## Background
Laboratories and small optics shops need to shift a sample or an optic by fractions of a micrometre under a microscope or in a laser-writing set-up. We want to offer them a two-axis nano positioning stage from our catalogue, at about 200 a year. The user bolts it down, fits a holder, plugs in our existing controller and starts work, with no alignment of their own.

## Goals
- Travel of 100 x 100 µm with closed-loop position control and steps of 1 nm.
- Payload of 1 kg, with the stage level, at speeds up to 10 mm/s.
- A clear view of at least 35 mm diameter straight through the stage.
- Table tilt of no more than 20 µrad over the full travel of either axis.
- A sideways push of 100 N on the table, as when a sample is changed, does no harm.

## Constraints
- Size: within 120 x 120 mm, connectors included and cables unplugged, and 28 mm high. Mass: at most 550 g.
- Base: a flat plate with M3 threads, screwed from above.
- Sample holders: four M2.5 screws on a 38 mm square.
- Controller: two outputs of 0 to 150 V DC, 0.1 A each; 3.3 V for a calibration memory; all on one 15-way Micro-D plug with jackscrews. Each axis also has a sensor input with a 5 V carrier on two coaxial MMCX leads.
- Safety: no opening wider than 2 mm into the inside once mounted. After unplugging, contacts fall below 60 V within 5 s.
- Environment: indoor laboratory, 22 °C ± 5 °C, some dust.

# The design

## What a kilogram at 10 mm/s asks for

The hardest regular motion is a sine over the full 100 µm that peaks at 10 mm/s. That is 10/0.05 = 200 rad/s, or 32 Hz, with 2 m/s² at the ends. The outer axis moves the payload and about 0.2 kg of stage, so it needs 1.2 x 2 = 2.4 N. Force is small; stroke, stiffness and freedom from friction decide the design.

I call the outer axis X and the inner one Y. Heights are measured from the base.

## Two axes round a hole

| Choice | Taken | Rejected, and why |
|---|---|---|
| Axes | Nested in one layer | Stacked: two 12 mm levers, a 4 mm deck, a 2.5 mm floor and a 1.5 mm cover make 32 mm, against 28 allowed |
| Guides | Bending leaves | Rolling guides: their friction works against 1 nm steps |
| Drive | 36 mm piezo stack and lever | Direct stack: 100 µm at 38 µm per 36 mm, the least stroke I accept, takes 95 mm, or 116 mm with 11 µm at each end for an aluminium frame's drift over 5 K. An 11 mm adjusting screw makes 127 mm, before seats and walls |
| Stack length | 36 mm, lever 5.4:1 | 18 mm, lever 10.9:1: the stack's stiffness at the table falls from 60/5.4² = 2.1 to 120/10.9² = 1.0 N/µm |
| Links | Milled singly, with clamped strip | One plate with leaves cut in it: no clamped joints, so straighter. But 0.02 mm extra on a 0.3 mm leaf stiffens it by 21%, and rolled strip holds its thickness better |

The platform is a tube with a 40 mm bore under a 47 mm square table. The carriage surrounds it, and the frame surrounds both.

## Leaves that replace a bearing

Each axis hangs on two strips of 0.3 mm spring steel. A strip is clamped at its middle and both ends, which leaves two free leaves of 10 mm. Because they face each other, the link runs straight and not on an arc.

A window leaves 5.6 mm of each leaf's height. Its stiffness is E·b·t³/L³ = 190,000 x 5.6 x 0.027/1,000 = 29 N/mm, so an axis has 0.115 N/µm. Bending stress at 50 µm is 3·E·t·δ/L² = 86 MPa. At the overload stops, 0.15 mm out, it is 257 MPa.

Dowels place each strip to a few hundredths of a millimetre, and friction under the screws holds it there.

## A lever that keeps the stack's force to itself

The stack pushes 7 mm from a notch hinge, and the nose lies 38 mm from it, on the stage's centre line. So 40 µm becomes 217 µm free.

A coil spring pushes the moving link onto the nose with 94 N: 52 N/mm x 1.8 mm. The lever turns this into 94 x 38/7 = 510 N on the stack, or 10 MPa on 49 mm². At the ends of travel, leaves, spring and payload change the nose's force by at most 11 N. It stays between 83 and 105 N, so the contact stays closed in normal motion.

The lever's foot runs on round the stack as a channel and ends in a post for the preload screw. The 500 N therefore closes in one piece of steel, and frame or carriage feels only the nose's force. Ball caps in spherical seats keep bending out of the ceramic.

I estimate 0.55 N/µm at the table for drive, leaves and spring together. About 150 µm of stroke then remains, which is 25 µm spare at each end.

| At the end of travel | X | Y |
|---|---|---|
| Moving mass with payload | 1.20 kg | 1.04 kg |
| Force needed | 2.4 N | 2.1 N |
| Force left before drift, 25 µm x 0.55 N/µm | 14 N | 14 N |

At 10 mm/s and 1 V/µm, the 3.6 µF stack draws 36 mA of the 100 mA available. At twice the capacitance and 142 µm of stroke it is 76 mA.

Two 2.5 mm rods an axis stand in 2.8 mm holes and stop an overload at 0.15 mm.

## Reading the table itself

A strain gauge on the stack would miss most of the 67 µm of stroke that is lost between stack and table. I use a two-plate capacitive sensor for each axis. Both targets sit on the platform and both probes on the frame, outside every force path.

The gap is 0.25 mm at mid travel, and 0.10 mm is left at the stops. The 5 x 8 mm electrode gives 8.85 x 40/0.25 = 1,400 fF. The target overlaps it by 1 mm all round, so motion of the other axis hardly changes the reading.

## What each piece is made of

At 200 a year, bar, plate and sheet work without dedicated tools suits nearly every piece.

| Pieces | Material | Process and what it asks |
|---|---|---|
| Frame, carriage, platform | Aluminium 7075-T6 | Milled; round inside corners. Steel would weigh 2.8 times as much |
| Strip anchors, probe carriers | Aluminium 7075-T6 | Milled |
| Guide strips | Stainless spring steel 301 | Laser cut, dowel holes reamed, tumbled so that no burr starts a crack |
| Clamp and middle bars | Stainless steel 304 | Laser cut, countersunk, reamed |
| Levers, yokes | Alloy steel 42CrMo4 | Milled from bar already at 32 HRC |
| Heel seats, ball caps, preload screws | Stainless steel 420 | Turned and hardened for the ball contacts |
| Spring caps | Stainless steel 303 | Turned, socket broached |
| Return springs | Spring steel | Coiled |
| Covers | Aluminium 5052-H32 | Laser cut, countersunk |
| Plugs | Acetal | Turned, with an O-ring groove |
| Board | FR4 | Etched |

Stacks, sensor plates, connectors, dowels and screws are bought.

## Keeping 150 V away from the sensors

The stack leads run low, on the bottom cover and under the moving links, and climb beside the board to reach its plugs. Up to there the sensor coaxes run higher, each unbroken to its own socket. The board carries the memory and a 0.47 MΩ bleed resistor for each stack. The way beside each 150 V pin is left empty for creepage.

## From bench to zero setting

1. Bond caps to stacks, seats to levers and sensor plates to their carriers and the platform. Build each drive on the bench.
2. Clamp the Y strips to the platform, lower it into the carriage and fit the Y drive and spring.
3. Clamp the X strips and their anchors to the carriage.
4. Fit the X drive, board and probes in the frame, then lower the carriage onto the anchors' dowels, screw the anchors down and fit the X spring.
5. Turn the preload screws until the table stands midway between its stops. Then slide each probe against a shim and tighten it from above, the Y probe through key holes in the carriage.
6. Set both zeros through the side bores, fit covers and plugs, and calibrate.

To change a stack or the board, lift the carriage out. The dowels return it to its place. Then the zeros are set and the stage is calibrated again.

## Check against the brief

| Target | Verdict |
|---|---|
| 100 x 100 µm at ±5 °C | To be tested. Estimated drift is 1.8 µm/K, or 9 µm; the payload takes 2.4/0.55 = 4 µm; 25 µm is there. A stack 15% short would leave only 14 µm, so almost nothing for setting the zero. Stacks are therefore ordered with at least 38 µm of stroke, which may raise the price, and measured on arrival: 150 x 38/40 = 142 µm leaves 21 µm at each end, 8 µm of it for the zero. That is 3° of the preload screw, at 0.25 mm a turn; whether it can be set and locked so closely must be tried |
| 1 nm steps | To be tested |
| 1 kg at 10 mm/s | Not shown. The force suffices if the zero keeps within its 8 µm: 2.4 N needed, (21 - 9) x 0.55 = 6.6 N left by a 38 µm stack after drift. Whether the controller's loop can follow 32 Hz with a resonance at 108 Hz must be worked out and tested |
| 35 mm view | Met: 40 mm |
| 20 µrad tilt | Missed by estimate: up to 29 µrad of yaw along Y. This is the price of clamped links; to be measured. With 1 kg at 10 mm/s, 2 N acting 14 mm or more above the leaves' middle also tilts the table by about 180 x 28/196 = 26 µrad at each end. If the limit holds at full speed, which I must ask too, the leaves have to be stiffer. Question to the buyer: may yaw reach 29 µrad, or is a straighter Y guide, cut in one piece with platform and carriage, worth a new layout and a higher price? |
| 100 N push | To be tested. From mid travel, drive, leaves and spring take about 0.55 x 150 = 82 N before the rods touch. The nose then bears at most 94 + 100 = 194 N, and the stack 194 x 38/7 = 1,050 N, or 21 MPa. Pushed away from the nose at 0 V, the link stops 107 µm past mid travel, where 94 + 0.167 x 107 - 100 = 12 N keep the contact closed. A spring 13% weak would lose it, so each spring's force must be measured and set with its cap |
| 120 x 120 x 28 mm | Met: 107.4 x 103 x 24.7 mm with sockets |
| 550 g | Met by estimate at about 475 g, though over my own budget of 430 g |
| Base and holder screws | Met: three M3, and four M2.5 on 38 mm |
| Controller | Met: one 15-way Micro-D and four MMCX sockets |
| Openings under 2 mm | Met: 1.3 mm under the platform's tube, at most 0.95 mm round the table. The base screws' recesses end in closed bosses |
| Some dust | Not shown: it can pass these openings to the 0.25 mm sensor gaps and the rods' 0.15 mm. A trial in dust must show whether they need a seal |
| Below 60 V in 5 s | To be tested. By calculation 0.47 x 3.6 x ln(150/60) = 1.6 s, but a stack's capacitance rises at high voltage. At twice the capacitance it is 3.1 s; bleed resistors of 1 MΩ would then take 6.6 s |

Two more weak spots come from the soft leaves and drive. With 1 kg on it, X resonates near √(550,000/1.2)/2π = 108 Hz, which limits fast scanning. A 1 kg load centred on the aperture's rim tilts the table by an estimated 0.18 mrad; the buyer must say how far off centre loads may sit.

The model that follows has the clamped Y guide, not the straighter one. I hold back its release for the buyer's answers and the open points above.

design.py (build123d, millimetres) builds the pieces and their assembly, and ends with product, the parts list, where each made piece names the folder of its shop programs. Its other words: bodies: what moves as one, the first standing still; joins: how the copies of a body hold; joints: a tree, each at 0 in the pose drawn; loops: pins that close a linkage; springs: their two ends; cables: drawn only; order: each copy with the way it comes from, and how far; show: about six seconds of the product at work; along: threaded on before the wire is fixed; flexes: a piece that bends as the hinge; bends: pressed aside as the other moves; carries: the load of its use; yearly: how many are made in a year; spec: the ratings, loads, sizes and flows of such a product; drives: what moves each axis; tools: tool points with their payload; tolerances: datums, sizes and fits that matter, by piece. Part 1 of 2:

FILE: design.py
"""XY nano positioning stage: 100 x 100 um, nested flexure guides, piezo stacks on levers, capacitive sensors."""

import math

from build123d import *


# Outside
SIDE, HEIGHT, EDGE_BREAK = 100, 23, 0.2
TABLE, TABLE_TOP, TABLE_BREAK, APERTURE = 47, 24.7, 0.5, 40
LOAD_PITCH, LOAD_THREAD, LOAD_DEPTH = 38, 2.5, 5.4  # four M2.5 holes for the load
SHEET, COVER, COVER_R, COVER_PLAY, COVER_WINDOW, COVER_PITCH = 1.5, 98, 5, 0.2, 48.6, 88
BOLTS, BOLT_RECESS = [(-38, -16), (19, 38), (18, -42)], 7.4
BOLT_HOLE, BOLT_SEAT, BOSS_R = 3.4, 8, 4.7  # for ISO 4762 M3 with an ISO 7089 washer
STACK_LINE, AXIS_Z, PLUG_D = 31, 10.5, 13.7  # each plug lies on the axis of a stack
PLUG_L, PLUG_PLAY, PLUG_LEAD, KEY_BORE = 3, 0.06, 0.3, 10
RING_BORE, RING_CORD, GLAND_D, GLAND_W = 12, 1, 12.1, 1.3  # an O-ring, squeezed 20%, holds each plug
LID, LID_R, LID_PITCH, LID_HOLE = 67, 3.5, 60, 41  # bottom cover
SUNK = 0.2  # of the bottom cover and of screw heads, above the mounting face
TRAVEL, PAYLOAD_KG, GRAMS = 0.1, 1, 430

# Screws and pins
M2, M2_CLEAR, M2_HEAD, M2_DEPTH = 2, 2.4, 4.5, 4.4
M25, M25_CLEAR, M25_HEAD, M25_RECESS, M25_SINK, M25_DEPTH = 2.5, 2.7, 5.6, 4.8, 2.7, 6
PIN_D, PIN_TIGHT, PIN_LOOSE, PIN_DEPTH, LEAD_IN = 2.5, 2.48, 2.52, 4.2, 0.5  # dowels are pressed into a link, and slip into what they locate
STRIP_PIN_D, STRIP_LOOSE, STRIP_FREE = 2, 2.03, 2.2  # the strips' dowels are m6 in H7, set with retaining compound; the upper one of a middle clamp locates the strip alone
STRIP_POSITION, LINK_POSITION = 0.04, 0.025  # the zones for the dowel holes of a strip, and of what it is pinned to
X_ROD_L, Y_ROD_L, DOWEL_L, STRIP_PIN_L, ANCHOR_PIN_L, ANCHOR_PIN_DEPTH = 8, 6, 8, 5, 4, 2.4

# Levels inside
FLOOR, UNDERSIDE, BENCH, CHEEK_TOP, DECK, WELL, FLANGE, DECK_TOP = 2.5, 3, 4, 16.3, 17, 18, 18.5, 21
CEILING, GAP = HEIGHT - SHEET, 0.7

FRAME_R, LINK_R, DECK_R = 2.6, 2.1, 1.55  # inside corners that the cutters leave
LEAF_T, LEAF_L, LEAF_H, LEAF_WINDOW = 0.3, 10, 15, 9.4  # two leaves to a strip
WINDOW_UP = 0.8  # the wider lower band offsets the pitch that the hanging posts give
BAR_W, BAR_T, BAR_PITCH = 5.5, 1.5, 8  # clamp bars
PIN_PITCH, CLAMP_TOP = 7.8, DECK_TOP - AXIS_Z  # a middle clamp's second dowel and its top, above the axis
SPAN = BAR_W + LEAF_L  # from the middle clamp of a strip to an end clamp
LEAF_END, STRIP_END = SPAN - BAR_W / 2, SPAN + BAR_W / 2
Y_GUIDE, X_GUIDE_FRONT, X_GUIDE_REAR, X_GUIDE_MID = 25, -45, 41, -8.5  # faces that the strips lie on
ANCHOR_T, ANCHOR_TAIL, ANCHOR_RELIEF, ANCHOR_PITCH, ANCHOR_DEPTH = 5, 12, 0.3, 9.6, 7.5  # a screw between two dowels

# Drive. It is laid out for X; Y has the same pieces turned over about the diagonal.
# A stack's 40 um give 217 um free and 150 um at the table (142 um from the least stroke accepted, 38 um), where drive and leaves are 0.55 N/um stiff.
# The 21 um that 38 um leave at each end of the travel bear 12 N of load, or 12 K at 1.8 um/K; they are 8 degrees of the preload screw.
STACK_W, STACK_L, END_PLATE, CAP_T, BALL_R, SEAT_R, SEAT_DEPTH = 7, 36, 0.5, 1, 1.97, 2, 0.9
PIVOT, HINGE_LINE, HINGE_T, LEVER_H = 38, 32, 0.5, 12  # 38 / (38 - 31) = 5.4 to 1
NOSE_T, NOSE_H, NOSE_L, NOSE_END, CROWN_R, WAIST, NOSE_PLAY = 4, 4, 5, 2, 5, 3.2, 0.15
ARM_IN, ARM_OUT, KNEE, KNEE_R, HEEL_BACK = 27.8, 32.8, 26.8, 1.5, 40.5
FOOT_W, FOOT_END, FOOT_MID, FOOT_PITCH, DOWEL_PITCH = 5.8, 12.3, 20.9, 5.2, 14
CHANNEL_IN, CHANNEL_OUT, CHANNEL_H, CHANNEL_R, CHANNEL_END, GUSSET = 27.6, 37.6, 9.2, 4.1, 27.6, (20, 25.5)  # 1.1 mm over each electrode for its solder and lead
CAP_FLATS, SWING_IN = 9, 11  # a ball cap can roll 1.7 degrees in the channel; degrees by which a stack is swung in
HEEL_SEAT_D, HEEL_SEAT_T, STEM_D, STEM_L, STEM_PLAY = 4.5, 1.5, 2.5, 3, 0.04
HEEL, FOOT_FRONT, NOSE_AT, FLANK = HINGE_LINE + LINK_R, HINGE_LINE - LINK_R, HINGE_LINE - NOSE_T / 2, HINGE_LINE - NOSE_T - NOSE_PLAY
FOOT_IN, FOOT_OUT = PIVOT - FOOT_W / 2, PIVOT + FOOT_W / 2
LEVER_LOW, LEVER_HIGH = AXIS_Z - LEVER_H / 2, AXIS_Z + LEVER_H / 2
STAND_OFF = BALL_R - SEAT_DEPTH  # of a ball's centre from the mouth of its seat
FRONT_BALL = HEEL - HEEL_SEAT_T - STAND_OFF
STACK_FRONT = FRONT_BALL - CAP_T
STACK_BACK = STACK_FRONT - STACK_L
PRELOAD_D, PRELOAD_PITCH, PRELOAD_L, PRELOAD_KEY, POST_FRONT, POST_BACK = 5, 0.25, 11, 2.5, -11, -18
PRELOAD_NOSE = STACK_BACK - CAP_T - STAND_OFF
YOKE_BASE, YOKE_W, YOKE_ROOF, YOKE_ACCESS = Y_GUIDE + LEAF_T, 8, 2.4, 5.2
SPRING_AT, SPRING_CUP, SPRING_D, SPRING_WIRE, SPRING_COILS, SPRING_L, SPRING_FREE = 34.4, 0.5, 7, 1.3, 3, 8.6, 10.4  # 94 N: 500 N, or 10 MPa, on the stack
CAP_D, CAP_PITCH, CAP_L, CAP_SPIGOT, CAP_SPIGOT_L, CAP_KEY = 8, 0.75, 3.8, 4.2, 1.5, 3
CAP_AT, YOKE_FACE = SPRING_AT + SPRING_L, SPRING_AT + SPRING_CUP
KEY_DEPTH, KEY_PILOT, THREAD_LEAD = 2.5, 3, 0.5

# Sensors and overload stops. Both probes stand on the frame's floor and read the platform itself
PLATE_W, PLATE_H, PLATE_T, PLATE_Z, SENSOR_GAP = 7, 10, 1, 10, 0.25
GUARD = 1  # a ring on the lead's screen, round a probe's electrode: the target overlaps the electrode all round, so the other axis leaves the reading alone
LUG_NEAR, LUG_FAR, LUG_FACE, LUG_T = 5.8, 13, 30, 2
SENSOR_AT, CARRIER_FACE = (LUG_NEAR + LUG_FAR) / 2, LUG_FACE + 2 * PLATE_T + SENSOR_GAP
CARRIER_W, CARRIER_T, CARRIER_H, CARRIER_AT, CARRIER_PITCH, CARRIER_HOLE, CARRIER_SEAT, CARRIER_KEY = 11, 6.8, 11, 10.2, 5.6, 3.1, 6, 2.5
STOP_GAP, X_RODS_AT, Y_RODS_AT, ROD_TOP, ROD_DEPTH = 0.15, (43, 5.5), (14, -20.5), 20.5, 5.5  # each rod stands in a wider hole of the link that it stops
STOP_HOLE, STOP_DEPTH = PIN_D + 2 * STOP_GAP, 3

# Carriage and platform
TUBE_R, CORNER, CORNER_FROM, CORNER_TO, POST_FROM, RIB_END, RIB_GAP = 21.5, 26.8, 20.5, 22.5, 35.5, 29.5, 5.2
POST_SIDE, ARM_X, DECK_HALF, WAIST_X, RAIL_FROM, LEAD_AT, LEAD_NOTCH = -36.6, 12, 46.8, -35.6, -22, 9, 1.4
SPRING_POST_W, SPRING_POST_T, DECK_REAR, SLOT_W, SHOULDER, WING, RAIL_X = 13, 4.5, 32.5, 3.2, 16, 42, 41

# Frame's room
WALL, PLUG_WALL, PLUG_CORNER_R, PLUG_WALL_END, CORNER_BOSS, CORNER_BOSS_R, CAP_WALL = 47.5, 45, 8.5, -25, 40.5, 3.5, 43.6
CHEEK, CHEEK_END, BENCH_X, HATCH, HATCH_WEST, LID_BOSS_R = CHANNEL_OUT + GAP, 9, 27.5, 27, 30, 2.4

# Board and connectors
BOARD_T, BOARD_HOLE, BOARD_SCREWS, EARTH_AT, LEDGE_W, LEDGE_END = 1.6, 2.2, [(-44.3, 19.1), (-44.3, 37.3)], (-44.3, 13.3), 6, -28.5
BOARD_OUTLINE = [(-47, 16.4, 1), (-29.6, 16.4, 1), (-29.6, 40, 1), (-47, 40, 2.5)]
WAY_PITCH, HEADER_W, HEADER_H, HEADER_END, HEADER_WALL, MATED_H, FRICTION_LOCK = 1.25, 3.4, 3.6, 1.45, 0.4, 5.3, 0.04  # Hirose DF13
HEADERS = {"J1": (-34.3, 28.2, 10), "J2": (-39, 36, 3), "J3": (-39, 20.4, 3)}  # their pins come through the board between the frame's ledge and the bottom cover's boss
MAIN_WAYS = (1, *range(3, 9), 10)  # the way beside each 150 V pin has no pin, for creepage
SOCKET_Y, SOCKET_Z, SOCKET_SCREWS = 28.2, 10, 18.16  # Micro-D 15 socket, MIL-DTL-83513, at its largest sizes
SOCKET_FLANGE, SOCKET_BODY, SOCKET_SHELL = (23.5, 7.6, 2.4), (13.97, 6.86, 5), (14, 6.35, 4.95)
SOCKET_R, OPENING_R, OPENING_PLAY = 0.5, 0.8, 0.2
JACK_D, JACK_PITCH, JACK_STUD, JACK_HEX = 2.18, 0.454, 4.8, 3.2  # jackposts, 2-56 UNC
COAX_D, COAX_PITCH, COAX_L, COAX_HOLE, COAX_HEX, COAX_FLANGE, COAX_NUT = 4.83, 0.794, 5.5, 5, 6.35, 1.5, 2  # MMCX bulkhead sockets, 10-32 UNF
COAX_MOUTH, COAX_BARREL, COAX_BACK, COAX_X, COAX_Z, COAX_APART = 3, 2.6, 5.5, -34.2, 17.7, 8.4
LUG_D, LUG_SHEET, LUG_BARREL, LUG_H, WASHER_T = 4.6, 0.4, 1.6, 4.5, 0.3

UP, DOWN = (Align.CENTER, Align.CENTER, Align.MIN), (Align.CENTER, Align.CENTER, Align.MAX)
ROWS, PIN_ROWS = (AXIS_Z - BAR_PITCH / 2, AXIS_Z + BAR_PITCH / 2), (AXIS_Z, AXIS_Z + PIN_PITCH)
X_ENDS = (X_GUIDE_MID - SPAN, X_GUIDE_MID + SPAN)
FOOT_SCREWS, FOOT_DOWELS = ([(PIVOT, FOOT_MID + s * pitch / 2) for s in (-1, 1)] for pitch in (FOOT_PITCH, DOWEL_PITCH))
CARRIER_SCREWS = [(-CARRIER_AT + s * CARRIER_PITCH / 2, CARRIER_FACE + CARRIER_T / 2) for s in (-1, 1)]
FRONT_ANCHOR, REAR_ANCHOR = X_GUIDE_FRONT + ANCHOR_T / 2, X_GUIDE_REAR + LEAF_T + ANCHOR_T / 2
ANCHOR_SCREWS, ANCHOR_PINS = ([(X_GUIDE_MID + s * a, y) for s, y in ((1, FRONT_ANCHOR), (-1, REAR_ANCHOR)) for a in at] for at in ([ANCHOR_PITCH / 2], [0, ANCHOR_PITCH]))
SOCKET = Location(Plane((-SIDE / 2, SOCKET_Y, SOCKET_Z), x_dir=(0, 1, 0), z_dir=(-1, 0, 0)))
JACKS = [SOCKET_Y + s * SOCKET_SCREWS / 2 for s in (-1, 1)]
COAX_SOCKETS = [*[Location(Plane((COAX_X, WALL, z), x_dir=(1, 0, 0), z_dir=(0, 1, 0))) for z in (COAX_Z - COAX_APART, COAX_Z)],  # X target, Y target
                *[Location(Plane((-WALL, SOCKET_Y + s * COAX_APART / 2, COAX_Z), x_dir=(0, 1, 0), z_dir=(-1, 0, 0))) for s in (-1, 1)]]  # Y probe, X probe
X_RODS, Y_RODS = [(X_RODS_AT[0], s * X_RODS_AT[1]) for s in (-1, 1)], [(s * Y_RODS_AT[0], Y_RODS_AT[1]) for s in (-1, 1)]


def square(pitch):
    return [(a * pitch / 2, b * pitch / 2) for a, b in ((-1, -1), (1, -1), (1, 1), (-1, 1))]


def turned_over(points):
    """Places of the X drive, as they lie in the Y drive."""
    return [(-y, -x, *radius) for x, y, *radius in points]


def mirrored(points, sx, sy):
    """The same corners in another quarter, still running the same way round."""
    return [(sx * x, sy * y, *radius) for x, y, *radius in points][::sx * sy]


def outline(points):
    """A face from corners (x, y), or (x, y, radius) where they are round."""
    face = Face(Wire.make_polygon([p[:2] for p in points]))
    face = face if face.normal_at().Z > 0 else Face(Wire.make_polygon([p[:2] for p in points[::-1]]))
    for p in points:
        if len(p) > 2:
            face = face.fillet_2d(p[2], [face.vertices().sort_by_distance(p[:2])[0]])
    return face


def patch(x0, x1, y0, y1, *radius):
    return outline([(x0, y0, *radius), (x1, y0, *radius), (x1, y1, *radius), (x0, y1, *radius)])


def round_patch(radius, at=(0, 0)):
    return Face(Wire.make_circle(radius, Plane((*at, 0), x_dir=(0, 1, 0))))


def layer(plan, bottom, top, mode=Mode.ADD):
    extrude(plan.moved(Pos(0, 0, bottom)), amount=top - bottom, dir=(0, 0, 1), mode=mode)


def on(z, points):
    return Locations(*[(x, y, z) for x, y in points])


def facing(point, way):
    """A place whose z axis points that way."""
    return Location(Plane(point, z_dir=way))


def sunk_hole(depth, under=0):
    """Clearance hole and countersink for ISO 10642 M2, its head flush or so far under the face."""
    CounterSinkHole(M2_CLEAR / 2, M2_HEAD / 2 + under, depth, 90)


def blind_hole(d, depth):
    Cylinder(d / 2, depth, align=DOWN, mode=Mode.SUBTRACT)


def foot_screw_hole():
    """Through a lever's seat, with the recess for ISO 4762 M2.5."""
    CounterBoreHole(M25_CLEAR / 2, M25_RECESS / 2, M25_SINK, LEVER_LOW)


def ball_seat():
    """A spherical cup, a little larger than its ball: a cone would yield under the preload."""
    with Locations((0, 0, SEAT_R - SEAT_DEPTH)):
        Sphere(SEAT_R, mode=Mode.SUBTRACT)


def frame_room(level):
    """The plan of the frame's room just above a level: lower down, more ledges stand in it."""
    (ax, ay), (bx, by), (cx, cy) = BOLTS
    r, boss, ledge, ledge_from = FRAME_R, BOSS_R - 0.1, WALL - LEDGE_W, EARTH_AT[1] - LEDGE_W / 2
    anchor_bay, near_side, far_side = X_GUIDE_MID + BAR_W / 2 + GAP, CARRIER_AT - CARRIER_W / 2, CARRIER_AT + CARRIER_W / 2
    screw_boss = [(WALL, CORNER_BOSS, r), (CORNER_BOSS, CORNER_BOSS, CORNER_BOSS_R), (CORNER_BOSS, WALL, r)]
    web = [(-WALL, ay + BOSS_R, r), (ax, ay + BOSS_R), (ax, ay - BOSS_R), (-WALL, ay - BOSS_R, r)] if level < CHEEK_TOP else []  # the carriage's deck passes over it
    front = [*mirrored(screw_boss, -1, -1), (cx - BOSS_R, -WALL, r), (cx - BOSS_R, cy + BOSS_R, boss)]
    near = [(cx + BOSS_R, cy + BOSS_R, boss), (cx + BOSS_R, -PLUG_WALL, r), (PLUG_WALL, -PLUG_WALL, PLUG_CORNER_R), (PLUG_WALL, PLUG_WALL_END), (WALL, RAIL_FROM, r)]
    cheek = [(WALL, -CHEEK_END, r), (CHEEK, -CHEEK_END)]
    lever_seat = [(CHEEK, CHEEK_END, r), (FOOT_IN, FOOT_END), (FOOT_IN, FOOT_FRONT), (WALL, FOOT_FRONT, r)]
    east = {CHEEK_TOP: [], LEVER_LOW: [*cheek, (CHEEK, CHEEK_END), (WALL, CHEEK_END, r)], BENCH: cheek + lever_seat}
    lever_bay = [*screw_boss, (bx + BOSS_R, WALL, r), (bx + BOSS_R, by - BOSS_R, boss)]
    rear = [(bx - BOSS_R, by - BOSS_R, boss), (bx - BOSS_R, CAP_WALL, r), (anchor_bay, CAP_WALL), (anchor_bay, WALL, r)]
    probe_seat = [(-ledge, far_side, r), (-CARRIER_FACE, far_side), (-CARRIER_FACE, near_side), (-CARRIER_FACE - CARRIER_SEAT, near_side), (-ledge, ledge_from, r)]
    board_ledges = [(LEDGE_END, WALL, r), (LEDGE_END, CORNER_BOSS), (-ledge, CORNER_BOSS, r), *(probe_seat if level == FLOOR else [(-ledge, ledge_from)]), (-WALL, ledge_from, r)]
    right = near + (east[level] + lever_bay if level > FLOOR else [cheek[0], (BENCH_X, -CHEEK_END), (BENCH_X, by - BOSS_R, r)])
    return (outline(web + front + right + rear + (board_ledges if level < LEVER_LOW else mirrored(screw_boss, -1, 1))) - round_patch(BOSS_R, (ax, ay))).face()


def frame_pockets():
    """Floor, top and plan of each step of the room. A seat for each probe and three bosses for the bottom cover stand on the floor."""
    with BuildSketch() as lowest:
        add(frame_room(FLOOR))
        with Locations(*[p for p in square(LID_PITCH) if min(p) < 0]):
            Circle(LID_BOSS_R, mode=Mode.SUBTRACT)
        add(patch(-CARRIER_AT - CARRIER_W / 2, -CARRIER_AT + CARRIER_W / 2, CARRIER_FACE, CARRIER_FACE + CARRIER_SEAT), mode=Mode.SUBTRACT)
    steps = [(level, top, frame_room(level)) for level, top in ((CHEEK_TOP, CEILING), (LEVER_LOW, CHEEK_TOP), (BENCH, LEVER_LOW))]
    return steps + [(FLOOR, BENCH, lowest.face())]


def hatch_plan():
    """The stacks' leads run in it, under the moving links."""
    return patch(-HATCH_WEST, HATCH, -HATCH, HATCH, FRAME_R)


def recess_plan(side, radius):
    """The room for a square cover."""
    half = side / 2 + COVER_PLAY
    return patch(-half, half, -half, half, radius + COVER_PLAY)


def socket_opening():
    """The main plug passes through it broadside, on the socket's pigtail."""
    length, width = (size / 2 + OPENING_PLAY for size in SOCKET_BODY[:2])
    return SOCKET * patch(-length, length, -width, width, OPENING_R)


def make_frame():
    half = SIDE / 2
    with BuildPart() as frame:
        Box(SIDE, SIDE, HEIGHT, align=UP)
        chamfer(frame.edges().filter_by(Axis.Z), EDGE_BREAK)
        chamfer(frame.edges().group_by(Axis.Z)[0] + frame.edges().group_by(Axis.Z)[-1], EDGE_BREAK)
        layer(recess_plan(COVER, COVER_R), CEILING, HEIGHT, Mode.SUBTRACT)
        # The room, its ledges and its holes
        for level, top, plan in frame_pockets():
            layer(plan, level, top, Mode.SUBTRACT)
        layer(recess_plan(LID, LID_R), 0, SHEET + SUNK, Mode.SUBTRACT)
        layer(hatch_plan(), 0, BENCH, Mode.SUBTRACT)
        with on(CEILING, BOLTS):
            CounterBoreHole(BOLT_HOLE / 2, BOLT_RECESS / 2, CEILING - BOLT_SEAT, HEIGHT)
        with on(CEILING, square(COVER_PITCH)):
            blind_hole(M2, M2_DEPTH)
        with on(LEVER_LOW, square(LID_PITCH) + BOARD_SCREWS + [EARTH_AT]):
            blind_hole(M2, LEVER_LOW)
        with on(LEVER_LOW, CARRIER_SCREWS + turned_over(CARRIER_SCREWS)):
            blind_hole(M25, LEVER_LOW)
        with on(LEVER_LOW, FOOT_DOWELS + ANCHOR_PINS):
            blind_hole(PIN_TIGHT, LEVER_LOW)
        with on(CHEEK_TOP, X_RODS):
            blind_hole(PIN_TIGHT, ROD_DEPTH)
        with Locations(*[facing((x, y, 0), (0, 0, -1)) for x, y in FOOT_SCREWS]):
            foot_screw_hole()
        with Locations(*[facing((x, y, 0), (0, 0, -1)) for x, y in ANCHOR_SCREWS]):
            CounterSinkHole(M25_CLEAR / 2, M25_HEAD / 2 + SUNK, FLOOR, 90)
        with Locations(facing((STACK_LINE, -half, AXIS_Z), (0, -1, 0)), facing((half, -STACK_LINE, AXIS_Z), (1, 0, 0))):
            CounterSinkHole(PLUG_D / 2, PLUG_D / 2 + EDGE_BREAK, PLUG_L, 90)
            blind_hole(KEY_BORE, half - PLUG_WALL)
        with Locations(facing((0, half, AXIS_Z), (0, 1, 0))):
            blind_hole(CAP_D, half - CAP_WALL)
        extrude(socket_opening(), amount=half - WALL + 1, dir=(1, 0, 0), mode=Mode.SUBTRACT)
        with Locations(*[SOCKET * Pos(s * SOCKET_SCREWS / 2, 0, 0) for s in (-1, 1)]):
            blind_hole(JACK_D, half - WALL + 1)
        with Locations(*[place * Pos(0, 0, half - WALL) for place in COAX_SOCKETS]):
            blind_hole(COAX_HOLE, half - WALL + 1)
    return frame.part


def carriage_plans():
    """The carriage in plan: its deck, the seat of the Y lever, the blocks and posts that hang under it, and its window and well."""
    r, q = LINK_R, DECK_R
    left_post, right_post = X_ENDS[0] + BAR_W / 2, X_ENDS[1] - BAR_W / 2
    post_face, post_half, anchor_side = -(CAP_AT + CAP_L), SPRING_POST_W / 2, X_GUIDE_FRONT + ANCHOR_T + GAP
    slot, reach, well = Y_GUIDE + SLOT_W, STRIP_END + q + 0.1, TABLE / 2 + GAP
    lug, lug_side, lug_back, yoke, yoke_side = LUG_FACE + PLATE_T + GAP, LUG_FAR + GAP, LUG_FACE - LUG_T - GAP, YOKE_FACE + GAP, YOKE_W / 2 + GAP
    corner = [(Y_GUIDE, LEAF_END), (Y_GUIDE, CORNER_FROM, r), (CORNER, CORNER_TO)]
    lead_notch = [(-LEAD_AT - 4, -CORNER), (-LEAD_AT - 2, LEAD_NOTCH - CORNER, r), (2 - LEAD_AT, LEAD_NOTCH - CORNER, r), (4 - LEAD_AT, -CORNER)]
    front = [(-CORNER, -CORNER), *lead_notch, (CORNER, -CORNER), *mirrored(corner, 1, -1), *mirrored(corner, -1, -1)]
    yoke_bay = [(-yoke_side, YOKE_BASE, r), (-LUG_NEAR - 1, lug_back)]
    rear = [(CORNER, CORNER), (SHOULDER, CORNER), (ARM_X, YOKE_BASE, r), *yoke_bay, (left_post + 3, lug_back, r), (left_post, RIB_END), (-CORNER, RIB_END)]
    front_arms = [(WAIST_X, X_GUIDE_FRONT), (left_post, X_GUIDE_FRONT), (-FOOT_END, -FOOT_OUT), (-FOOT_END, anchor_side, q), (right_post, anchor_side, q),
                  (right_post, X_GUIDE_FRONT), (ARM_X, X_GUIDE_FRONT), (ARM_X, POST_SIDE, r)]
    ear = [(RAIL_X, CHEEK_END + 4, r), (DECK_HALF, CHEEK_END - 1)]
    east = [(Y_GUIDE, POST_SIDE), (RAIL_X, RAIL_FROM), *mirrored(ear, 1, -1)[::-1], *ear[::-1], (RAIL_X, Y_GUIDE), (STACK_LINE, DECK_REAR)]
    rear_arms = [(ARM_X, DECK_REAR, r), (ARM_X, X_GUIDE_REAR), (right_post, X_GUIDE_REAR), (right_post, POST_FROM), (yoke_side, DECK_REAR), (yoke_side, YOKE_BASE, q),
                 *yoke_bay, (-lug_side - 1, lug_back, q), (-lug_side - 1, POST_FROM), (left_post, X_GUIDE_REAR), (-CORNER, X_GUIDE_REAR), (WAIST_X, DECK_REAR)]
    west = [(WAIST_X, SHOULDER, r), (-WING, SHOULDER), (-DECK_HALF, LUG_FAR), (-DECK_HALF, POST_SIDE)]
    ends = [(Y_GUIDE, LEAF_END), (Y_GUIDE, reach, q), (slot, reach, q)]
    notch = [(-slot, lug_side), (-lug, lug_side, q), (-lug, yoke_side), (-yoke, yoke_side, q), (-yoke, -yoke_side, q), (-slot, -yoke_side)]
    step = [(slot, reach, q), (well, reach), (well, well, q)]
    arm_bay = [(yoke_side, well), (yoke_side, lug, q), (-lug_side - 1, lug, q), (-lug_side - 1, well)]
    tube = round_patch(TUBE_R + GAP)
    return {
        "deck": (outline([*front_arms, *east, *rear_arms, *west]) - round_patch(BOSS_R + GAP, BOLTS[0])).face(),
        "seat": outline([(-FOOT_FRONT, X_GUIDE_FRONT), *front_arms[1:3], (-FOOT_END, -FOOT_IN), (-FOOT_FRONT, -FOOT_IN)]),
        "seat post": patch(-FOOT_FRONT, left_post, X_GUIDE_FRONT, -FOOT_OUT - 0.5),
        "blocks": [(outline(front) - tube).face(), patch(right_post, ARM_X, X_GUIDE_FRONT, -CHEEK), (outline([*corner, *rear, *mirrored(corner, -1, 1)]) - tube).face(),
                   patch(-CORNER, left_post, RIB_END + RIB_GAP, X_GUIDE_REAR), patch(right_post, ARM_X, POST_FROM, X_GUIDE_REAR),
                   patch(post_face, post_face + SPRING_POST_T, -post_half, post_half)],
        "window": (outline([*mirrored(ends, 1, -1)[::-1], *ends[::-1], *mirrored(ends, -1, 1)[::-1], *notch, *mirrored(ends, -1, -1)[::-1]]) + tube).face(),
        "well": outline([*step, *arm_bay, *mirrored(step, -1, 1), *mirrored(step, -1, -1), *mirrored(step, 1, -1)]),
    }


def make_carriage():
    """The intermediate frame: a deck round the platform, with blocks and posts under it for the strips. Wide rails over the X drive and round a bolt boss keep its halves square"""
    plans = carriage_plans()
    with BuildPart() as carriage:
        layer(plans["deck"], DECK, DECK_TOP)
        layer(plans["seat"], LEVER_HIGH, DECK)
        layer(plans["seat post"], UNDERSIDE, LEVER_HIGH)
        for plan in plans["blocks"]:
            layer(plan, UNDERSIDE, DECK)
        layer(plans["window"], DECK, DECK_TOP, Mode.SUBTRACT)
        layer(plans["well"], WELL, DECK_TOP, Mode.SUBTRACT)
        with on(DECK_TOP, turned_over(FOOT_SCREWS)):
            foot_screw_hole()
        for d, points in ((PIN_TIGHT, turned_over(FOOT_DOWELS)), (STOP_HOLE, X_RODS), (CARRIER_KEY, turned_over(CARRIER_SCREWS))):
            with on(DECK_TOP, points):
                blind_hole(d, DECK_TOP - LEVER_HIGH)
        with on(WELL, Y_RODS):
            blind_hole(PIN_TIGHT, ROD_DEPTH)
        for point, way, d, _, depth in carriage_cross_holes():
            with Locations(facing(point, way) * Pos(0, 0, 1)):
                blind_hole(d, depth + 1)
    return carriage.part


def carriage_cross_holes():
    """Holes in the carriage's sides: mouth, the way that it faces, size, pitch (none in a dowel hole), depth."""
    ends = [(s * Y_GUIDE, t * SPAN, (s, 0, 0)) for s in (1, -1) for t in (1, -1)] + [(x, y, (0, s, 0)) for s, y in ((-1, X_GUIDE_FRONT), (1, X_GUIDE_REAR)) for x in X_ENDS]
    holes = [((x, y, z), way, M2, 0.4, M2_DEPTH) for x, y, way in ends + [(0, YOKE_BASE, (0, 1, 0))] for z in ROWS]
    holes += [((x, y, AXIS_Z), way, STRIP_PIN_D, None, PIN_DEPTH) for x, y, way in ends]
    return holes + [((-CAP_AT - CAP_L, 0, AXIS_Z), (-1, 0, 0), CAP_D, CAP_PITCH, SPRING_POST_T + 1)]


def make_platform():
    half, pad = TABLE / 2, BAR_W / 2
    lean = math.atan2(pad, Y_GUIDE) + math.acos(TUBE_R / math.hypot(Y_GUIDE, pad))
    tx, ty = TUBE_R * math.cos(lean), TUBE_R * math.sin(lean)
    with BuildPart() as platform:
        with BuildSketch(Plane.XY.offset(DECK_TOP)):
            Rectangle(TABLE, TABLE)
        extrude(amount=TABLE_TOP - DECK_TOP)
        chamfer(platform.edges().group_by(Axis.Z)[-1], TABLE_BREAK)
        # Under the cover: an arm and a lug for each target, and the tube with a pad for each strip
        with BuildSketch(Plane.XY.offset(FLANGE)):
            arm = [(-LUG_NEAR, half, DECK_R), (-LUG_NEAR, LUG_FACE), (-LUG_FAR, LUG_FACE), (-LUG_FAR, half, DECK_R)]
            boss = [(half, -pad - 1, DECK_R), (Y_GUIDE, -pad), (Y_GUIDE, pad), (half, pad + 1, DECK_R)]
            west = [*turned_over(arm)[:0:-1], (-Y_GUIDE, LUG_NEAR, DECK_R), *mirrored(boss, -1, 1)[2:]]
            add(outline([(-half, -half), (half, -half), *boss, (half, half), *arm, (-half, half), *west]))
        extrude(amount=DECK_TOP - FLANGE)
        with BuildSketch(Plane.XY.offset(UNDERSIDE)):
            Circle(TUBE_R)
            side = [(tx, -ty), (Y_GUIDE, -pad), (Y_GUIDE, pad), (tx, ty)]
            add(outline(side + [(-x, -y) for x, y in side]))
            add(patch(-LUG_FAR, -LUG_NEAR, LUG_FACE - LUG_T, LUG_FACE))
            add(patch(-LUG_FACE, -LUG_FACE + LUG_T, LUG_NEAR, LUG_FAR))
        extrude(amount=FLANGE - UNDERSIDE)
        with on(TABLE_TOP, [(0, 0)]):
            CounterSinkHole(APERTURE / 2, APERTURE / 2 + EDGE_BREAK, TABLE_TOP, 90)
        with on(TABLE_TOP, square(LOAD_PITCH)):
            blind_hole(LOAD_THREAD, LOAD_DEPTH)
        with Locations(*[facing((x, y, FLANGE), (0, 0, -1)) for x, y in Y_RODS]):
            blind_hole(STOP_HOLE, STOP_DEPTH)
        for d, depth, rows in ((M2, M2_DEPTH, ROWS), (STRIP_PIN_D, PIN_DEPTH, PIN_ROWS)):
            with Locations(*[facing((s * Y_GUIDE, 0, z), (s, 0, 0)) for s in (1, -1) for z in rows]):
                blind_hole(d, depth)
    return platform.part


def channel_plan():
    """The stack's room in a lever, on the channel's web."""
    return Plane.YZ.offset(FOOT_IN) * patch(POST_FRONT, CHANNEL_END, -CHANNEL_H / 2, CHANNEL_H / 2, CHANNEL_R)


def lever_plan():
    """Foot, notch hinge, heel, and an arm that ends in a crowned nose. The foot runs on beside the stack, to a post for the preload screw."""
    r, neck = LINK_R, HINGE_T / 2
    boss_x = BOLTS[1][0]
    with BuildSketch() as nose:
        add(patch(-NOSE_END, NOSE_END, FLANK, HEEL))
        for side in (-1, 1):
            with Locations((0, NOSE_AT + side * (CROWN_R - NOSE_T / 2))):
                Circle(CROWN_R, mode=Mode.INTERSECT)
    with BuildSketch() as plan:
        add(outline([(0, NOSE_AT - WAIST / 2), (NOSE_L, NOSE_AT - WAIST / 2, r), (NOSE_L + 3, ARM_IN), (KNEE, ARM_IN, KNEE_R), (KNEE, HEEL, r), (FOOT_OUT, HEEL),
                     (FOOT_OUT, HEEL + 2), (FOOT_IN, HEEL_BACK, r), (boss_x + BOSS_R + 0.5, HEEL_BACK, r), (boss_x + BOSS_R + 0.5, ARM_OUT, BOSS_R - 0.3),
                     (NOSE_L + 3, ARM_OUT), (NOSE_L, NOSE_AT + WAIST / 2, r), (0, NOSE_AT + WAIST / 2)]))
        add(nose.sketch)
        add(outline([(CHANNEL_IN, POST_BACK), (FOOT_IN, POST_BACK), (CHANNEL_OUT, POST_FRONT), (CHANNEL_OUT, FOOT_END - 2, r), (FOOT_OUT, FOOT_END + 1),
                     (FOOT_OUT, HEEL), (FOOT_IN, HEEL), (FOOT_IN, GUSSET[1], r), (CHANNEL_IN, GUSSET[0])]))
        with Locations(*[(PIVOT + s * (neck + 2 * r), HINGE_LINE) for s in (-1, 1)]):
            SlotCenterToCenter(2 * r, 2 * r, mode=Mode.SUBTRACT)
    return plan.face()


def make_lever():
    """The stack lies in a channel of the foot: its force closes in this one piece of steel, and only the nose's force reaches the link under it"""
    with BuildPart() as lever:
        extrude(lever_plan(), amount=LEVER_H / 2, both=True)
        extrude(channel_plan(), amount=FOOT_IN - CHANNEL_IN, dir=(-1, 0, 0), mode=Mode.SUBTRACT)
        with Locations(*[(0, NOSE_AT, s * (LEVER_H + NOSE_H) / 4) for s in (-1, 1)]):
            Box(2 * NOSE_L, 2 * NOSE_T, (LEVER_H - NOSE_H) / 2, mode=Mode.SUBTRACT)
        for d, points in ((M25, FOOT_SCREWS), (PIN_LOOSE, FOOT_DOWELS)):
            with Locations(*[facing((x, y, -LEVER_H / 2), (0, 0, -1)) for x, y in points]):
                blind_hole(d, M25_DEPTH)
        with Locations(facing((STACK_LINE, POST_BACK, 0), (0, -1, 0))):
            blind_hole(PRELOAD_D, POST_FRONT - POST_BACK + 2)
        with Locations(facing((STACK_LINE, HEEL_BACK, 0), (0, 1, 0))):
            blind_hole(STEM_D, HEEL_BACK - HEEL + 1)
    return lever.part


def make_yoke():
    """Straddles the lever's nose. The return spring presses its outer leg on the nose. On the platform it is a middle clamp too"""
    with BuildPart() as yoke:
        with BuildSketch(Plane.XY.offset(CLAMP_TOP)):
            side = [(BAR_W / 2, YOKE_BASE), (YOKE_W / 2, FLANK), (YOKE_W / 2, YOKE_FACE)]
            add(outline(side + [(-x, y) for x, y in side[::-1]]))
        extrude(amount=UNDERSIDE - AXIS_Z - CLAMP_TOP)
        with BuildSketch(Plane.XY.offset(YOKE_ROOF)):
            add(patch(-YOKE_W, YOKE_W, FLANK, HINGE_LINE))
        extrude(amount=-LEAF_H, mode=Mode.SUBTRACT)
        chamfer(yoke.edges().group_by(Axis.Z)[0].filter_by(Axis.X).sort_by(Axis.Y)[1:3], LEAD_IN)
        with Locations(facing((0, YOKE_FACE, 0), (0, 1, 0))):
            blind_hole(SPRING_D + 0.2, SPRING_CUP)
        for z, seat in ((BAR_PITCH / 2, SPRING_AT), (-BAR_PITCH / 2, FLANK)):
            with Locations(facing((0, YOKE_FACE, z), (0, 1, 0))):
                blind_hole(YOKE_ACCESS, YOKE_FACE - seat)
            with Locations(facing((0, seat, z), (0, 1, 0))):
                sunk_hole(seat - YOKE_BASE)
        for d, z in ((STRIP_LOOSE, 0), (STRIP_FREE, PIN_PITCH)):
            with Locations(facing((0, YOKE_BASE, z), (0, -1, 0))):
                blind_hole(d, PIN_DEPTH)
    return yoke.part


BAR_SCREWS, MIDDLE_PINS = [(0, s * BAR_PITCH / 2) for s in (-1, 1)], [(0, 0), (0, PIN_PITCH)]
STRIP_PINS = [(-SPAN, 0), (SPAN, 0), *MIDDLE_PINS]


def make_guide_strip():
    """Two leaves, each with a window; the X spring passes through one. A dowel in each end and two in the middle fix a link's place, height and tilt"""
    with BuildPart() as strip:
        with BuildSketch():
            Rectangle(2 * STRIP_END, LEAF_H)
            add(patch(-BAR_W / 2, BAR_W / 2, 0, CLAMP_TOP))
            fillet(vertices().filter_by(lambda v: abs(v.X) < BAR_W and abs(v.Y - LEAF_H / 2) < 0.1), 0.5)
            with Locations((0, WINDOW_UP)), GridLocations(SPAN, 0, 2, 1):
                RectangleRounded(LEAF_L, LEAF_WINDOW, 1, mode=Mode.SUBTRACT)
            with GridLocations(SPAN, BAR_PITCH, 3, 2):
                Circle(M2_CLEAR / 2, mode=Mode.SUBTRACT)
            with Locations(*STRIP_PINS):
                Circle(STRIP_LOOSE / 2, mode=Mode.SUBTRACT)
        extrude(amount=LEAF_T)
    return strip.part


def clamp_bar(top, *sizes):
    """sizes: of the hole for each dowel, from the middle upward."""
    with BuildPart() as bar:
        layer(patch(-BAR_W / 2, BAR_W / 2, -LEAF_H / 2, top), 0, BAR_T)
        with on(BAR_T, BAR_SCREWS):
            sunk_hole(BAR_T)
        for d, at in zip(sizes, MIDDLE_PINS):
            with on(BAR_T, [at]):
                blind_hole(d, BAR_T)
    return bar.part


def make_clamp_bar():
    """Clamps the end of a strip to the carriage"""
    return clamp_bar(LEAF_H / 2, STRIP_LOOSE)


def make_middle_bar():
    """Clamps the middle of a strip to an anchor or to the platform. It sits on the lower dowel and clears the upper one"""
    return clamp_bar(CLAMP_TOP, STRIP_LOOSE, STRIP_FREE)


def make_strip_anchor():
    """Stands on two dowels in the frame's floor and holds the middle of an X strip, on either face"""
    pad, thick, thin = BAR_W / 2, ANCHOR_T / 2, ANCHOR_T / 2 - ANCHOR_RELIEF
    with BuildPart() as anchor:
        with BuildSketch():
            side = [(-pad, thick), (pad, thick), (pad + 1, thin, FRAME_R), (ANCHOR_TAIL, thin)]
            add(outline(side + [(p[0], -p[1], *p[2:]) for p in side[::-1]]))
        extrude(amount=AXIS_Z + CLAMP_TOP - FLOOR)
        with Locations(facing((ANCHOR_PITCH / 2, 0, 0), (0, 0, -1))):
            blind_hole(M25, ANCHOR_DEPTH)
        with Locations(*[facing((x, 0, 0), (0, 0, -1)) for x in (0, ANCHOR_PITCH)]):
            blind_hole(PIN_LOOSE, ANCHOR_PIN_DEPTH)
        for d, rows in ((M2, ROWS), (STRIP_PIN_D, PIN_ROWS)):
            with Locations(*[facing((0, thick, z - FLOOR), (0, 1, 0)) for z in rows]):
                blind_hole(d, ANCHOR_T)
    return anchor.part


def make_probe_carrier():
    """Its wide holes let the probe be set against a shim"""
    with BuildPart() as carrier:
        Box(CARRIER_W, CARRIER_T, CARRIER_H, align=UP)
        with on(CARRIER_H, [(s * CARRIER_PITCH / 2, 0) for s in (-1, 1)]):
            blind_hole(CARRIER_HOLE, CARRIER_H)
    return carrier.part


def make_top_cover():
    with BuildPart() as cover:
        with BuildSketch():
            RectangleRounded(COVER, COVER, COVER_R)
            Rectangle(COVER_WINDOW, COVER_WINDOW, mode=Mode.SUBTRACT)
            with Locations(*BOLTS):
                Circle(BOLT_RECESS / 2, mode=Mode.SUBTRACT)
        extrude(amount=SHEET)
        with on(SHEET, square(COVER_PITCH)):
            sunk_hole(SHEET)
    return cover.part


def make_bottom_cover():
    """Closes the hatch in which the stacks' leads run"""
    with BuildPart() as cover:
        with BuildSketch():
            RectangleRounded(LID, LID, LID_R)
            Circle(LID_HOLE / 2, mode=Mode.SUBTRACT)
        extrude(amount=SHEET)
        with on(SHEET, square(LID_PITCH)):
            sunk_hole(SHEET)
    return cover.part


def make_plug():
    with BuildPart() as plug:
        Cylinder((PLUG_D - PLUG_PLAY) / 2, PLUG_L, align=DOWN)
        chamfer(plug.edges().sort_by(Axis.Z)[0], PLUG_LEAD)
        # Groove for the O-ring
        with BuildSketch(Plane.XY.offset(-PLUG_L / 2)):
            Circle(PLUG_D)
            Circle(GLAND_D / 2, mode=Mode.SUBTRACT)
        extrude(amount=GLAND_W / 2, both=True, mode=Mode.SUBTRACT)
    return plug.part


def make_ball_cap():
    """Bonded on each end of a stack. The rear one's flats lie in the lever's channel: they take the preload screw's torque, and keep the ceramic off the steel"""
    with BuildPart() as cap:
        with BuildSketch(Plane.XZ):
            with Locations((0, CAP_T)):
                Circle(BALL_R)
            Rectangle(STACK_W, STACK_W, align=Align.MIN, mode=Mode.INTERSECT)
        revolve(axis=Axis.Z)
        Box(STACK_W, CAP_FLATS, CAP_T, align=UP)
    return cap.part


def make_heel_seat():
    """The hardened cup for a stack's front ball, bonded in the lever's heel"""
    with BuildPart() as seat:
        Cylinder(HEEL_SEAT_D / 2, HEEL_SEAT_T, align=DOWN)
        with Locations((0, 0, -HEEL_SEAT_T)):
            Cylinder((STEM_D - STEM_PLAY) / 2, STEM_L, align=DOWN)
        chamfer(seat.edges().sort_by(Axis.Z)[0], LEAD_IN)
        ball_seat()
    return seat.part


def hex_socket(key, z):
    """A broached socket in the face at z, which looks down, over a drilled pilot."""
    return Solid.extrude(Face(Wire.make_polygon([(key / math.sqrt(3) * math.cos(k * math.pi / 3), key / math.sqrt(3) * math.sin(k * math.pi / 3), z) for k in range(6)])), (0, 0, KEY_DEPTH))


def make_preload_screw():
    """M5 x 0.25, behind a plug: seats the stack and sets the zero; it locks itself, and takes a drop of removable thread locker"""
    with BuildPart() as screw:
        Cylinder(PRELOAD_D / 2, PRELOAD_L, align=DOWN)
        chamfer(screw.edges().filter_by(GeomType.CIRCLE), THREAD_LEAD)
        ball_seat()
        add(hex_socket(PRELOAD_KEY, -PRELOAD_L), mode=Mode.SUBTRACT)
        with Locations(facing((0, 0, -PRELOAD_L), (0, 0, -1))):
            blind_hole(PRELOAD_KEY, KEY_PILOT)
    return screw.part


def make_spring_cap():
    """M8 x 0.75, with a spigot for the return spring; it sets the preload and takes thread locker"""
    with BuildPart() as cap:
        Cylinder(CAP_D / 2, CAP_L, align=DOWN)
        chamfer(cap.edges().filter_by(GeomType.CIRCLE), THREAD_LEAD)
        Cylinder(CAP_SPIGOT / 2, CAP_SPIGOT_L, align=UP)
        chamfer(cap.edges().sort_by(Axis.Z)[-1], THREAD_LEAD)
        add(hex_socket(CAP_KEY, -CAP_L), mode=Mode.SUBTRACT)
        with Locations(facing((0, 0, -CAP_L), (0, 0, -1))):
            blind_hole(CAP_KEY, KEY_PILOT)
    return cap.part


def make_return_spring():
    with BuildPart() as spring:
        Cylinder(SPRING_D / 2, SPRING_L, align=UP)
        Cylinder(SPRING_D / 2 - SPRING_WIRE, SPRING_L, align=UP, mode=Mode.SUBTRACT)
    return spring.part


def make_board():
    """Calibration memory, bleed resistors and the headers for the stacks' leads; no sensor signal touches it"""
    with BuildPart() as board:
        with BuildSketch():
            add(outline(BOARD_OUTLINE))
            with Locations(*BOARD_SCREWS):
                Circle(BOARD_HOLE / 2, mode=Mode.SUBTRACT)
        extrude(amount=BOARD_T)
    return board.part


# Bought parts


def make_block(length, width, height):
    with BuildPart() as block:
        Box(length, width, height, align=UP)
    return block.part


def make_sunk_screw(length, d=M2, head=M2_HEAD, key=1.3):
    """ISO 10642"""
    with BuildPart() as screw:
        Cylinder(d / 2, length, align=DOWN)
        chamfer(screw.edges().sort_by(Axis.Z)[0], d / 10)
        Cone(d / 2, head / 2, (head - d) / 2, align=DOWN)
        with BuildSketch():
            RegularPolygon(key / 2, 6, major_radius=False)
        extrude(amount=-0.9, mode=Mode.SUBTRACT)
    return screw.part


def make_round_screw(d, length, head, height, key):
    """ISO 7380 and ISO 4762"""
    with BuildPart() as screw:
        Cylinder(head / 2, height, align=UP)
        fillet(screw.edges().sort_by(Axis.Z)[-1], 1.1 if height < d else 0.2)
        Cylinder(d / 2, length, align=DOWN)
        with BuildSketch(Plane.XY.offset(height)):
            RegularPolygon(key / 2, 6, major_radius=False)
        extrude(amount=-0.6 * height, mode=Mode.SUBTRACT)
    return screw.part


def make_o_ring():
    with BuildPart() as ring:
        Torus((RING_BORE + RING_CORD) / 2, RING_CORD / 2)
    return ring.part


def make_jackpost():
    """Holds the socket, and takes a jackscrew of the controller's cable."""
    height = SOCKET_SHELL[2]
    with BuildPart() as post:
        with BuildSketch():
            RegularPolygon(JACK_HEX / 2, 6, major_radius=False, rotation=30)
        extrude(amount=height)
        Cylinder(JACK_D / 2, JACK_STUD, align=DOWN)
        with on(height, [(0, 0)]):
            blind_hole(JACK_D, height - 1)
    return post.part


def make_pin(d, length):
    with BuildPart() as pin:
        Cylinder(d / 2, length, align=UP)
        chamfer(pin.edges().filter_by(GeomType.CIRCLE), d / 10)
    return pin.part


def header_length(ways):
    return (ways - 1) * WAY_PITCH + 2 * HEADER_END


def make_header(ways):
    with BuildPart() as header:
        Box(HEADER_W, header_length(ways), HEADER_H, align=UP)
        with Locations((0, 0, 1)):
            Box(HEADER_W - 2 * HEADER_WALL, header_length(ways) - 2 * HEADER_WALL, HEADER_H, align=UP, mode=Mode.SUBTRACT)
    return header.part


def make_lead_plug(ways):
    with BuildPart() as plug:
        with Locations((0, 0, 1)):
            Box(HEADER_W - 2 * HEADER_WALL + FRICTION_LOCK, header_length(ways) - 2 * HEADER_WALL, HEADER_H - 1, align=UP)
        with Locations((0, 0, HEADER_H)):
            Box(HEADER_W - HEADER_WALL, header_length(ways), MATED_H - HEADER_H, align=UP)
    return plug.part


def make_panel_socket():
    with BuildPart() as socket:
        with BuildSketch():
            RectangleRounded(*SOCKET_FLANGE[:2], 1)
            with GridLocations(SOCKET_SCREWS, 0, 2, 1):
                Circle(M2_CLEAR / 2, mode=Mode.SUBTRACT)
        extrude(amount=SOCKET_FLANGE[2])
        with BuildSketch():
            RectangleRounded(*SOCKET_BODY[:2], SOCKET_R)
        extrude(amount=-SOCKET_BODY[2])
        with BuildSketch(Plane.XY.offset(SOCKET_FLANGE[2])) as shell:
            Trapezoid(*SOCKET_SHELL[:2], 80)
            fillet(shell.vertices(), 1.5)
            for row, ways in ((-0.55, 8), (0.55, 7)):
                with Locations((0, row)), GridLocations(1.27, 0, ways, 1):
                    Circle(0.35, mode=Mode.SUBTRACT)
        extrude(amount=SOCKET_SHELL[2])
    return socket.part


def make_coax_socket():
    """Crimped on a plate's coaxial lead; it goes through the wall from inside."""
    with BuildPart() as socket:
        with BuildSketch():
            RegularPolygon(COAX_HEX / 2, 6, major_radius=False)
        extrude(amount=-COAX_FLANGE)
        Cylinder(COAX_BARREL / 2, COAX_BACK, align=DOWN)
        Cylinder(COAX_D / 2, COAX_L, align=UP)
        with on(COAX_L, [(0, 0)]):
            blind_hole(COAX_MOUTH, COAX_MOUTH)
    return socket.part


def make_coax_nut():
    with BuildPart() as nut:
        with BuildSketch():
            RegularPolygon(COAX_HEX / 2, 6, major_radius=False)
            Circle(COAX_D / 2, mode=Mode.SUBTRACT)
        extrude(amount=COAX_NUT)
    return nut.part


def make_earth_lug():
    reach = (LUG_D + LUG_BARREL) / 2
    with BuildPart() as lug:
        with BuildSketch():
            Circle(LUG_D / 2)
            Rectangle(reach, LUG_BARREL, align=(Align.MIN, Align.CENTER))
            Circle(BOARD_HOLE / 2, mode=Mode.SUBTRACT)
        extrude(amount=LUG_SHEET)
        with Locations((reach, 0)):
            Cylinder(LUG_BARREL / 2, LUG_H, align=UP)
    return lug.part


def make_toothed_washer():
    """DIN 6798 A M2"""
    with BuildPart() as washer:
        with BuildSketch():
            Circle(M2_HEAD / 2)
            Circle(BOARD_HOLE / 2, mode=Mode.SUBTRACT)
            with PolarLocations(M2_HEAD / 2, 9):
                Rectangle(1.2, 0.3, mode=Mode.SUBTRACT)
        extrude(amount=WASHER_T)
    return washer.part


# Places
X_DRIVE = Pos(0, 0, AXIS_Z)
Y_DRIVE = Location((0, 0, AXIS_Z), (1, -1, 0), 180)
DRIVES = (X_DRIVE, Y_DRIVE)
YOKES = (X_DRIVE, X_DRIVE * Rot(0, 0, 90))
STRIP_FACES = [((X_GUIDE_MID, X_GUIDE_FRONT), (0, -1)), ((X_GUIDE_MID, X_GUIDE_REAR), (0, 1)), ((Y_GUIDE, 0), (1, 0)), ((-Y_GUIDE, 0), (-1, 0))]
STRIPS = [Location(Plane((x, y, AXIS_Z), x_dir=(-b, a, 0), z_dir=(a, b, 0))) for (x, y), (a, b) in STRIP_FACES]
END_BARS = [strip * Pos(s * SPAN, 0, LEAF_T) for strip in STRIPS for s in (-1, 1)]
MIDDLES = [STRIPS[0] * Pos(0, 0, LEAF_T), STRIPS[1] * Rot(0, 180, 0), STRIPS[2] * Pos(0, 0, LEAF_T), STRIPS[3] * Pos(0, 0, LEAF_T)]
MIDDLE_BARS = MIDDLES[:3]  # the Y yoke is the fourth
CARRIERS = [(-CARRIER_AT, CARRIER_FACE + CARRIER_T / 2), (-CARRIER_FACE - CARRIER_T / 2, CARRIER_AT)]
BOARD_TOP = LEVER_LOW + BOARD_T


def along(x, y, way=1):
    """A place in a drive whose z axis lies along the travel."""
    return Location(Plane((x, y, 0), x_dir=(1, 0, 0), z_dir=(0, way, 0)))


def header_at(name):
    return Pos(*HEADERS[name][:2], BOARD_TOP)

if __name__ == "__main__":
    lever, yoke, strip, anchor, carrier = make_lever(), make_yoke(), make_guide_strip(), make_strip_anchor(), make_probe_carrier()
    bar, middle_bar, heel_seat = make_clamp_bar(), make_middle_bar(), make_heel_seat()
    stack, tip, cap = make_block(STACK_W, STACK_W, STACK_L - END_PLATE), make_block(STACK_W, STACK_W, END_PLATE), make_ball_cap()
    preload, spring, spring_cap, plug = make_preload_screw(), make_return_spring(), make_spring_cap(), make_plug()
    x_rod, y_rod, dowel, anchor_pin = (make_pin(PIN_D, length) for length in (X_ROD_L, Y_ROD_L, DOWEL_L, ANCHOR_PIN_L))
    ring, jackpost, coax_socket, coax_nut = make_o_ring(), make_jackpost(), make_coax_socket(), make_coax_nut()
    target, probe = make_block(PLATE_W, PLATE_H, PLATE_T), make_block(PLATE_W, PLATE_H, PLATE_T)
    sunk, anchor_screw = {length: make_sunk_screw(length) for length in (4, 5, 12)}, make_sunk_screw(8, M25, M25_HEAD, 1.5)
    button, foot_screw = make_round_screw(M25, 14, 4.7, 1.4, 1.5), make_round_screw(M25, 6, 4.5, 2.5, 2)
    cap_screw, strip_pin = make_round_screw(M2, 5, 3.8, 2, 1.5), make_pin(STRIP_PIN_D, STRIP_PIN_L)
    headers, plugs = {n: make_header(n) for n in (3, 10)}, {n: make_lead_plug(n) for n in (3, 10)}
    assembly = Compound(children=[
        Location() * make_frame(),  # Frame-1
        Location() * make_carriage(),  # Carriage-1
        Location() * make_platform(),  # Platform-1
        Pos(0, 0, CEILING) * make_top_cover(),  # Top cover-1
        Pos(0, 0, SHEET + SUNK) * Rot(180, 0, 0) * make_bottom_cover(),  # Bottom cover-1
        *[drive * along(STACK_LINE, -SIDE / 2, -1) * plug for drive in DRIVES],  # Plug
        *[drive * along(STACK_LINE, (PLUG_L - SIDE) / 2) * ring for drive in DRIVES],  # O-ring
        *[place * strip for place in STRIPS],  # Guide strip
        *[place * bar for place in END_BARS],  # Clamp bar
        *[place * middle_bar for place in MIDDLE_BARS],  # Middle bar
        *[Pos(X_GUIDE_MID, y, FLOOR) * Rot(0, 0, turn) * anchor for y, turn in ((FRONT_ANCHOR, 0), (REAR_ANCHOR, 180))],  # Strip anchor
        *[drive * lever for drive in DRIVES],  # Lever
        *[drive * along(STACK_LINE, HEEL - HEEL_SEAT_T, -1) * heel_seat for drive in DRIVES],  # Heel seat
        *[place * yoke for place in YOKES],  # Yoke
        *[drive * along(STACK_LINE, STACK_BACK) * stack for drive in DRIVES],  # Piezo stack
        *[drive * along(STACK_LINE, STACK_FRONT - END_PLATE) * tip for drive in DRIVES],  # Piezo end plate
        *[drive * along(STACK_LINE, y, way) * cap for drive in DRIVES for y, way in ((STACK_BACK, -1), (STACK_FRONT, 1))],  # Ball cap
        *[drive * along(STACK_LINE, PRELOAD_NOSE) * preload for drive in DRIVES],  # Preload screw
        *[drive * along(0, SPRING_AT) * spring for drive in DRIVES],  # Return spring
        *[drive * along(0, CAP_AT, -1) * spring_cap for drive in DRIVES],  # Spring cap
        *[Pos(0, 0, PLATE_Z - AXIS_Z) * drive * along(-SENSOR_AT, LUG_FACE) * target for drive in DRIVES],  # Sensor target
        *[Pos(0, 0, PLATE_Z - AXIS_Z) * drive * along(-SENSOR_AT, CARRIER_FACE, -1) * probe for drive in DRIVES],  # Sensor probe
        *[Pos(x, y, BENCH) * Rot(0, 0, turn) * carrier for (x, y), turn in zip(CARRIERS, (0, 90))],  # Probe carrier
        *[Pos(x, y, ROD_TOP - X_ROD_L) * x_rod for x, y in X_RODS],  # X stop rod
        *[Pos(x, y, ROD_TOP - Y_ROD_L) * y_rod for x, y in Y_RODS],  # Y stop rod
        *[drive * Pos(x, y, -(LEVER_H + DOWEL_L) / 2) * dowel for drive in DRIVES for x, y in FOOT_DOWELS],  # Dowel
        *[place * Pos(0, 0, BAR_T - STRIP_PIN_L) * strip_pin for place in END_BARS],  # Strip dowel
        *[place * Pos(x, y, BAR_T - STRIP_PIN_L) * strip_pin for place in MIDDLES for x, y in MIDDLE_PINS],  # Strip dowel
        *[Pos(x, y, SUNK) * anchor_pin for x, y in ANCHOR_PINS],  # Anchor dowel
        Pos(0, 0, LEVER_LOW) * make_board(),  # Board-1
        header_at("J1") * headers[10],  # Main header-1
        *[header_at(name) * headers[3] for name in ("J2", "J3")],  # Drive header
        header_at("J1") * plugs[10],  # Main plug-1
        *[header_at(name) * plugs[3] for name in ("J2", "J3")],  # Drive plug
        SOCKET * make_panel_socket(),  # Panel socket-1
        *[place * coax_socket for place in COAX_SOCKETS],  # Sensor socket
        *[place * Pos(0, 0, SIDE / 2 - WALL) * coax_nut for place in COAX_SOCKETS],  # Socket nut
        Pos(*EARTH_AT, LEVER_LOW) * make_earth_lug(),  # Earth lug-1
        *[Pos(x, y, HEIGHT) * sunk[4] for x, y in square(COVER_PITCH)],  # Cover screw
        *[Pos(x, y, SUNK) * Rot(180, 0, 0) * sunk[4] for x, y in square(LID_PITCH)],  # Cover screw
        *[place * Pos(x, y, BAR_T) * sunk[5] for place in END_BARS + MIDDLE_BARS for x, y in BAR_SCREWS],  # Clamp screw
        *[Pos(x, y, SUNK) * Rot(180, 0, 0) * anchor_screw for x, y in ANCHOR_SCREWS],  # Anchor screw
        *[place * Pos(0, 0, -BAR_PITCH / 2) * along(0, FLANK) * sunk[5] for place in YOKES],  # Short yoke screw
        *[place * Pos(0, 0, BAR_PITCH / 2) * along(0, SPRING_AT) * sunk[12] for place in YOKES],  # Long yoke screw
        *[drive * Pos(x, y, M25_SINK - AXIS_Z) * Rot(180, 0, 0) * foot_screw for drive in DRIVES for x, y in FOOT_SCREWS],  # Lever screw
        *[Pos(x, y, BENCH + CARRIER_H) * button for x, y in CARRIER_SCREWS + turned_over(CARRIER_SCREWS)],  # Carrier screw
        *[Pos(x, y, BOARD_TOP) * cap_screw for x, y in BOARD_SCREWS],  # Board screw
        *[SOCKET * Pos(s * SOCKET_SCREWS / 2, 0, SOCKET_FLANGE[2]) * jackpost for s in (-1, 1)],  # Jackpost
        Pos(*EARTH_AT, LEVER_LOW + LUG_SHEET) * make_toothed_washer(),  # Toothed washer-1
        Pos(*EARTH_AT, LEVER_LOW + LUG_SHEET + WASHER_T) * cap_screw,  # Earth screw-1
    ])


def copies(name, *numbers):
    return [f"{name}-{n}" for n in numbers]


def pair(name, n):
    """The two copies that belong to clamp, drive or guide n."""
    return copies(name, 2 * n - 1, 2 * n)


def put(names, way, travel=30):
    return {"put": names, "from": way, "travel": travel}


def slip(names, way, by, then):
    """What goes in along one way and ends with a short move along another."""
    return {"put": names, "path": [[by * v for v in way], [25 * v for v in then]]}


def end_clamps(bars, way):
    """Clamp bars by their numbers, their dowels, then their screws."""
    return [slip(copies("Clamp bar", *bars), way, 0.5, BELOW), put(copies("Strip dowel", *bars), way), put([screw for n in bars for screw in pair("Clamp screw", n)], way, 40)]
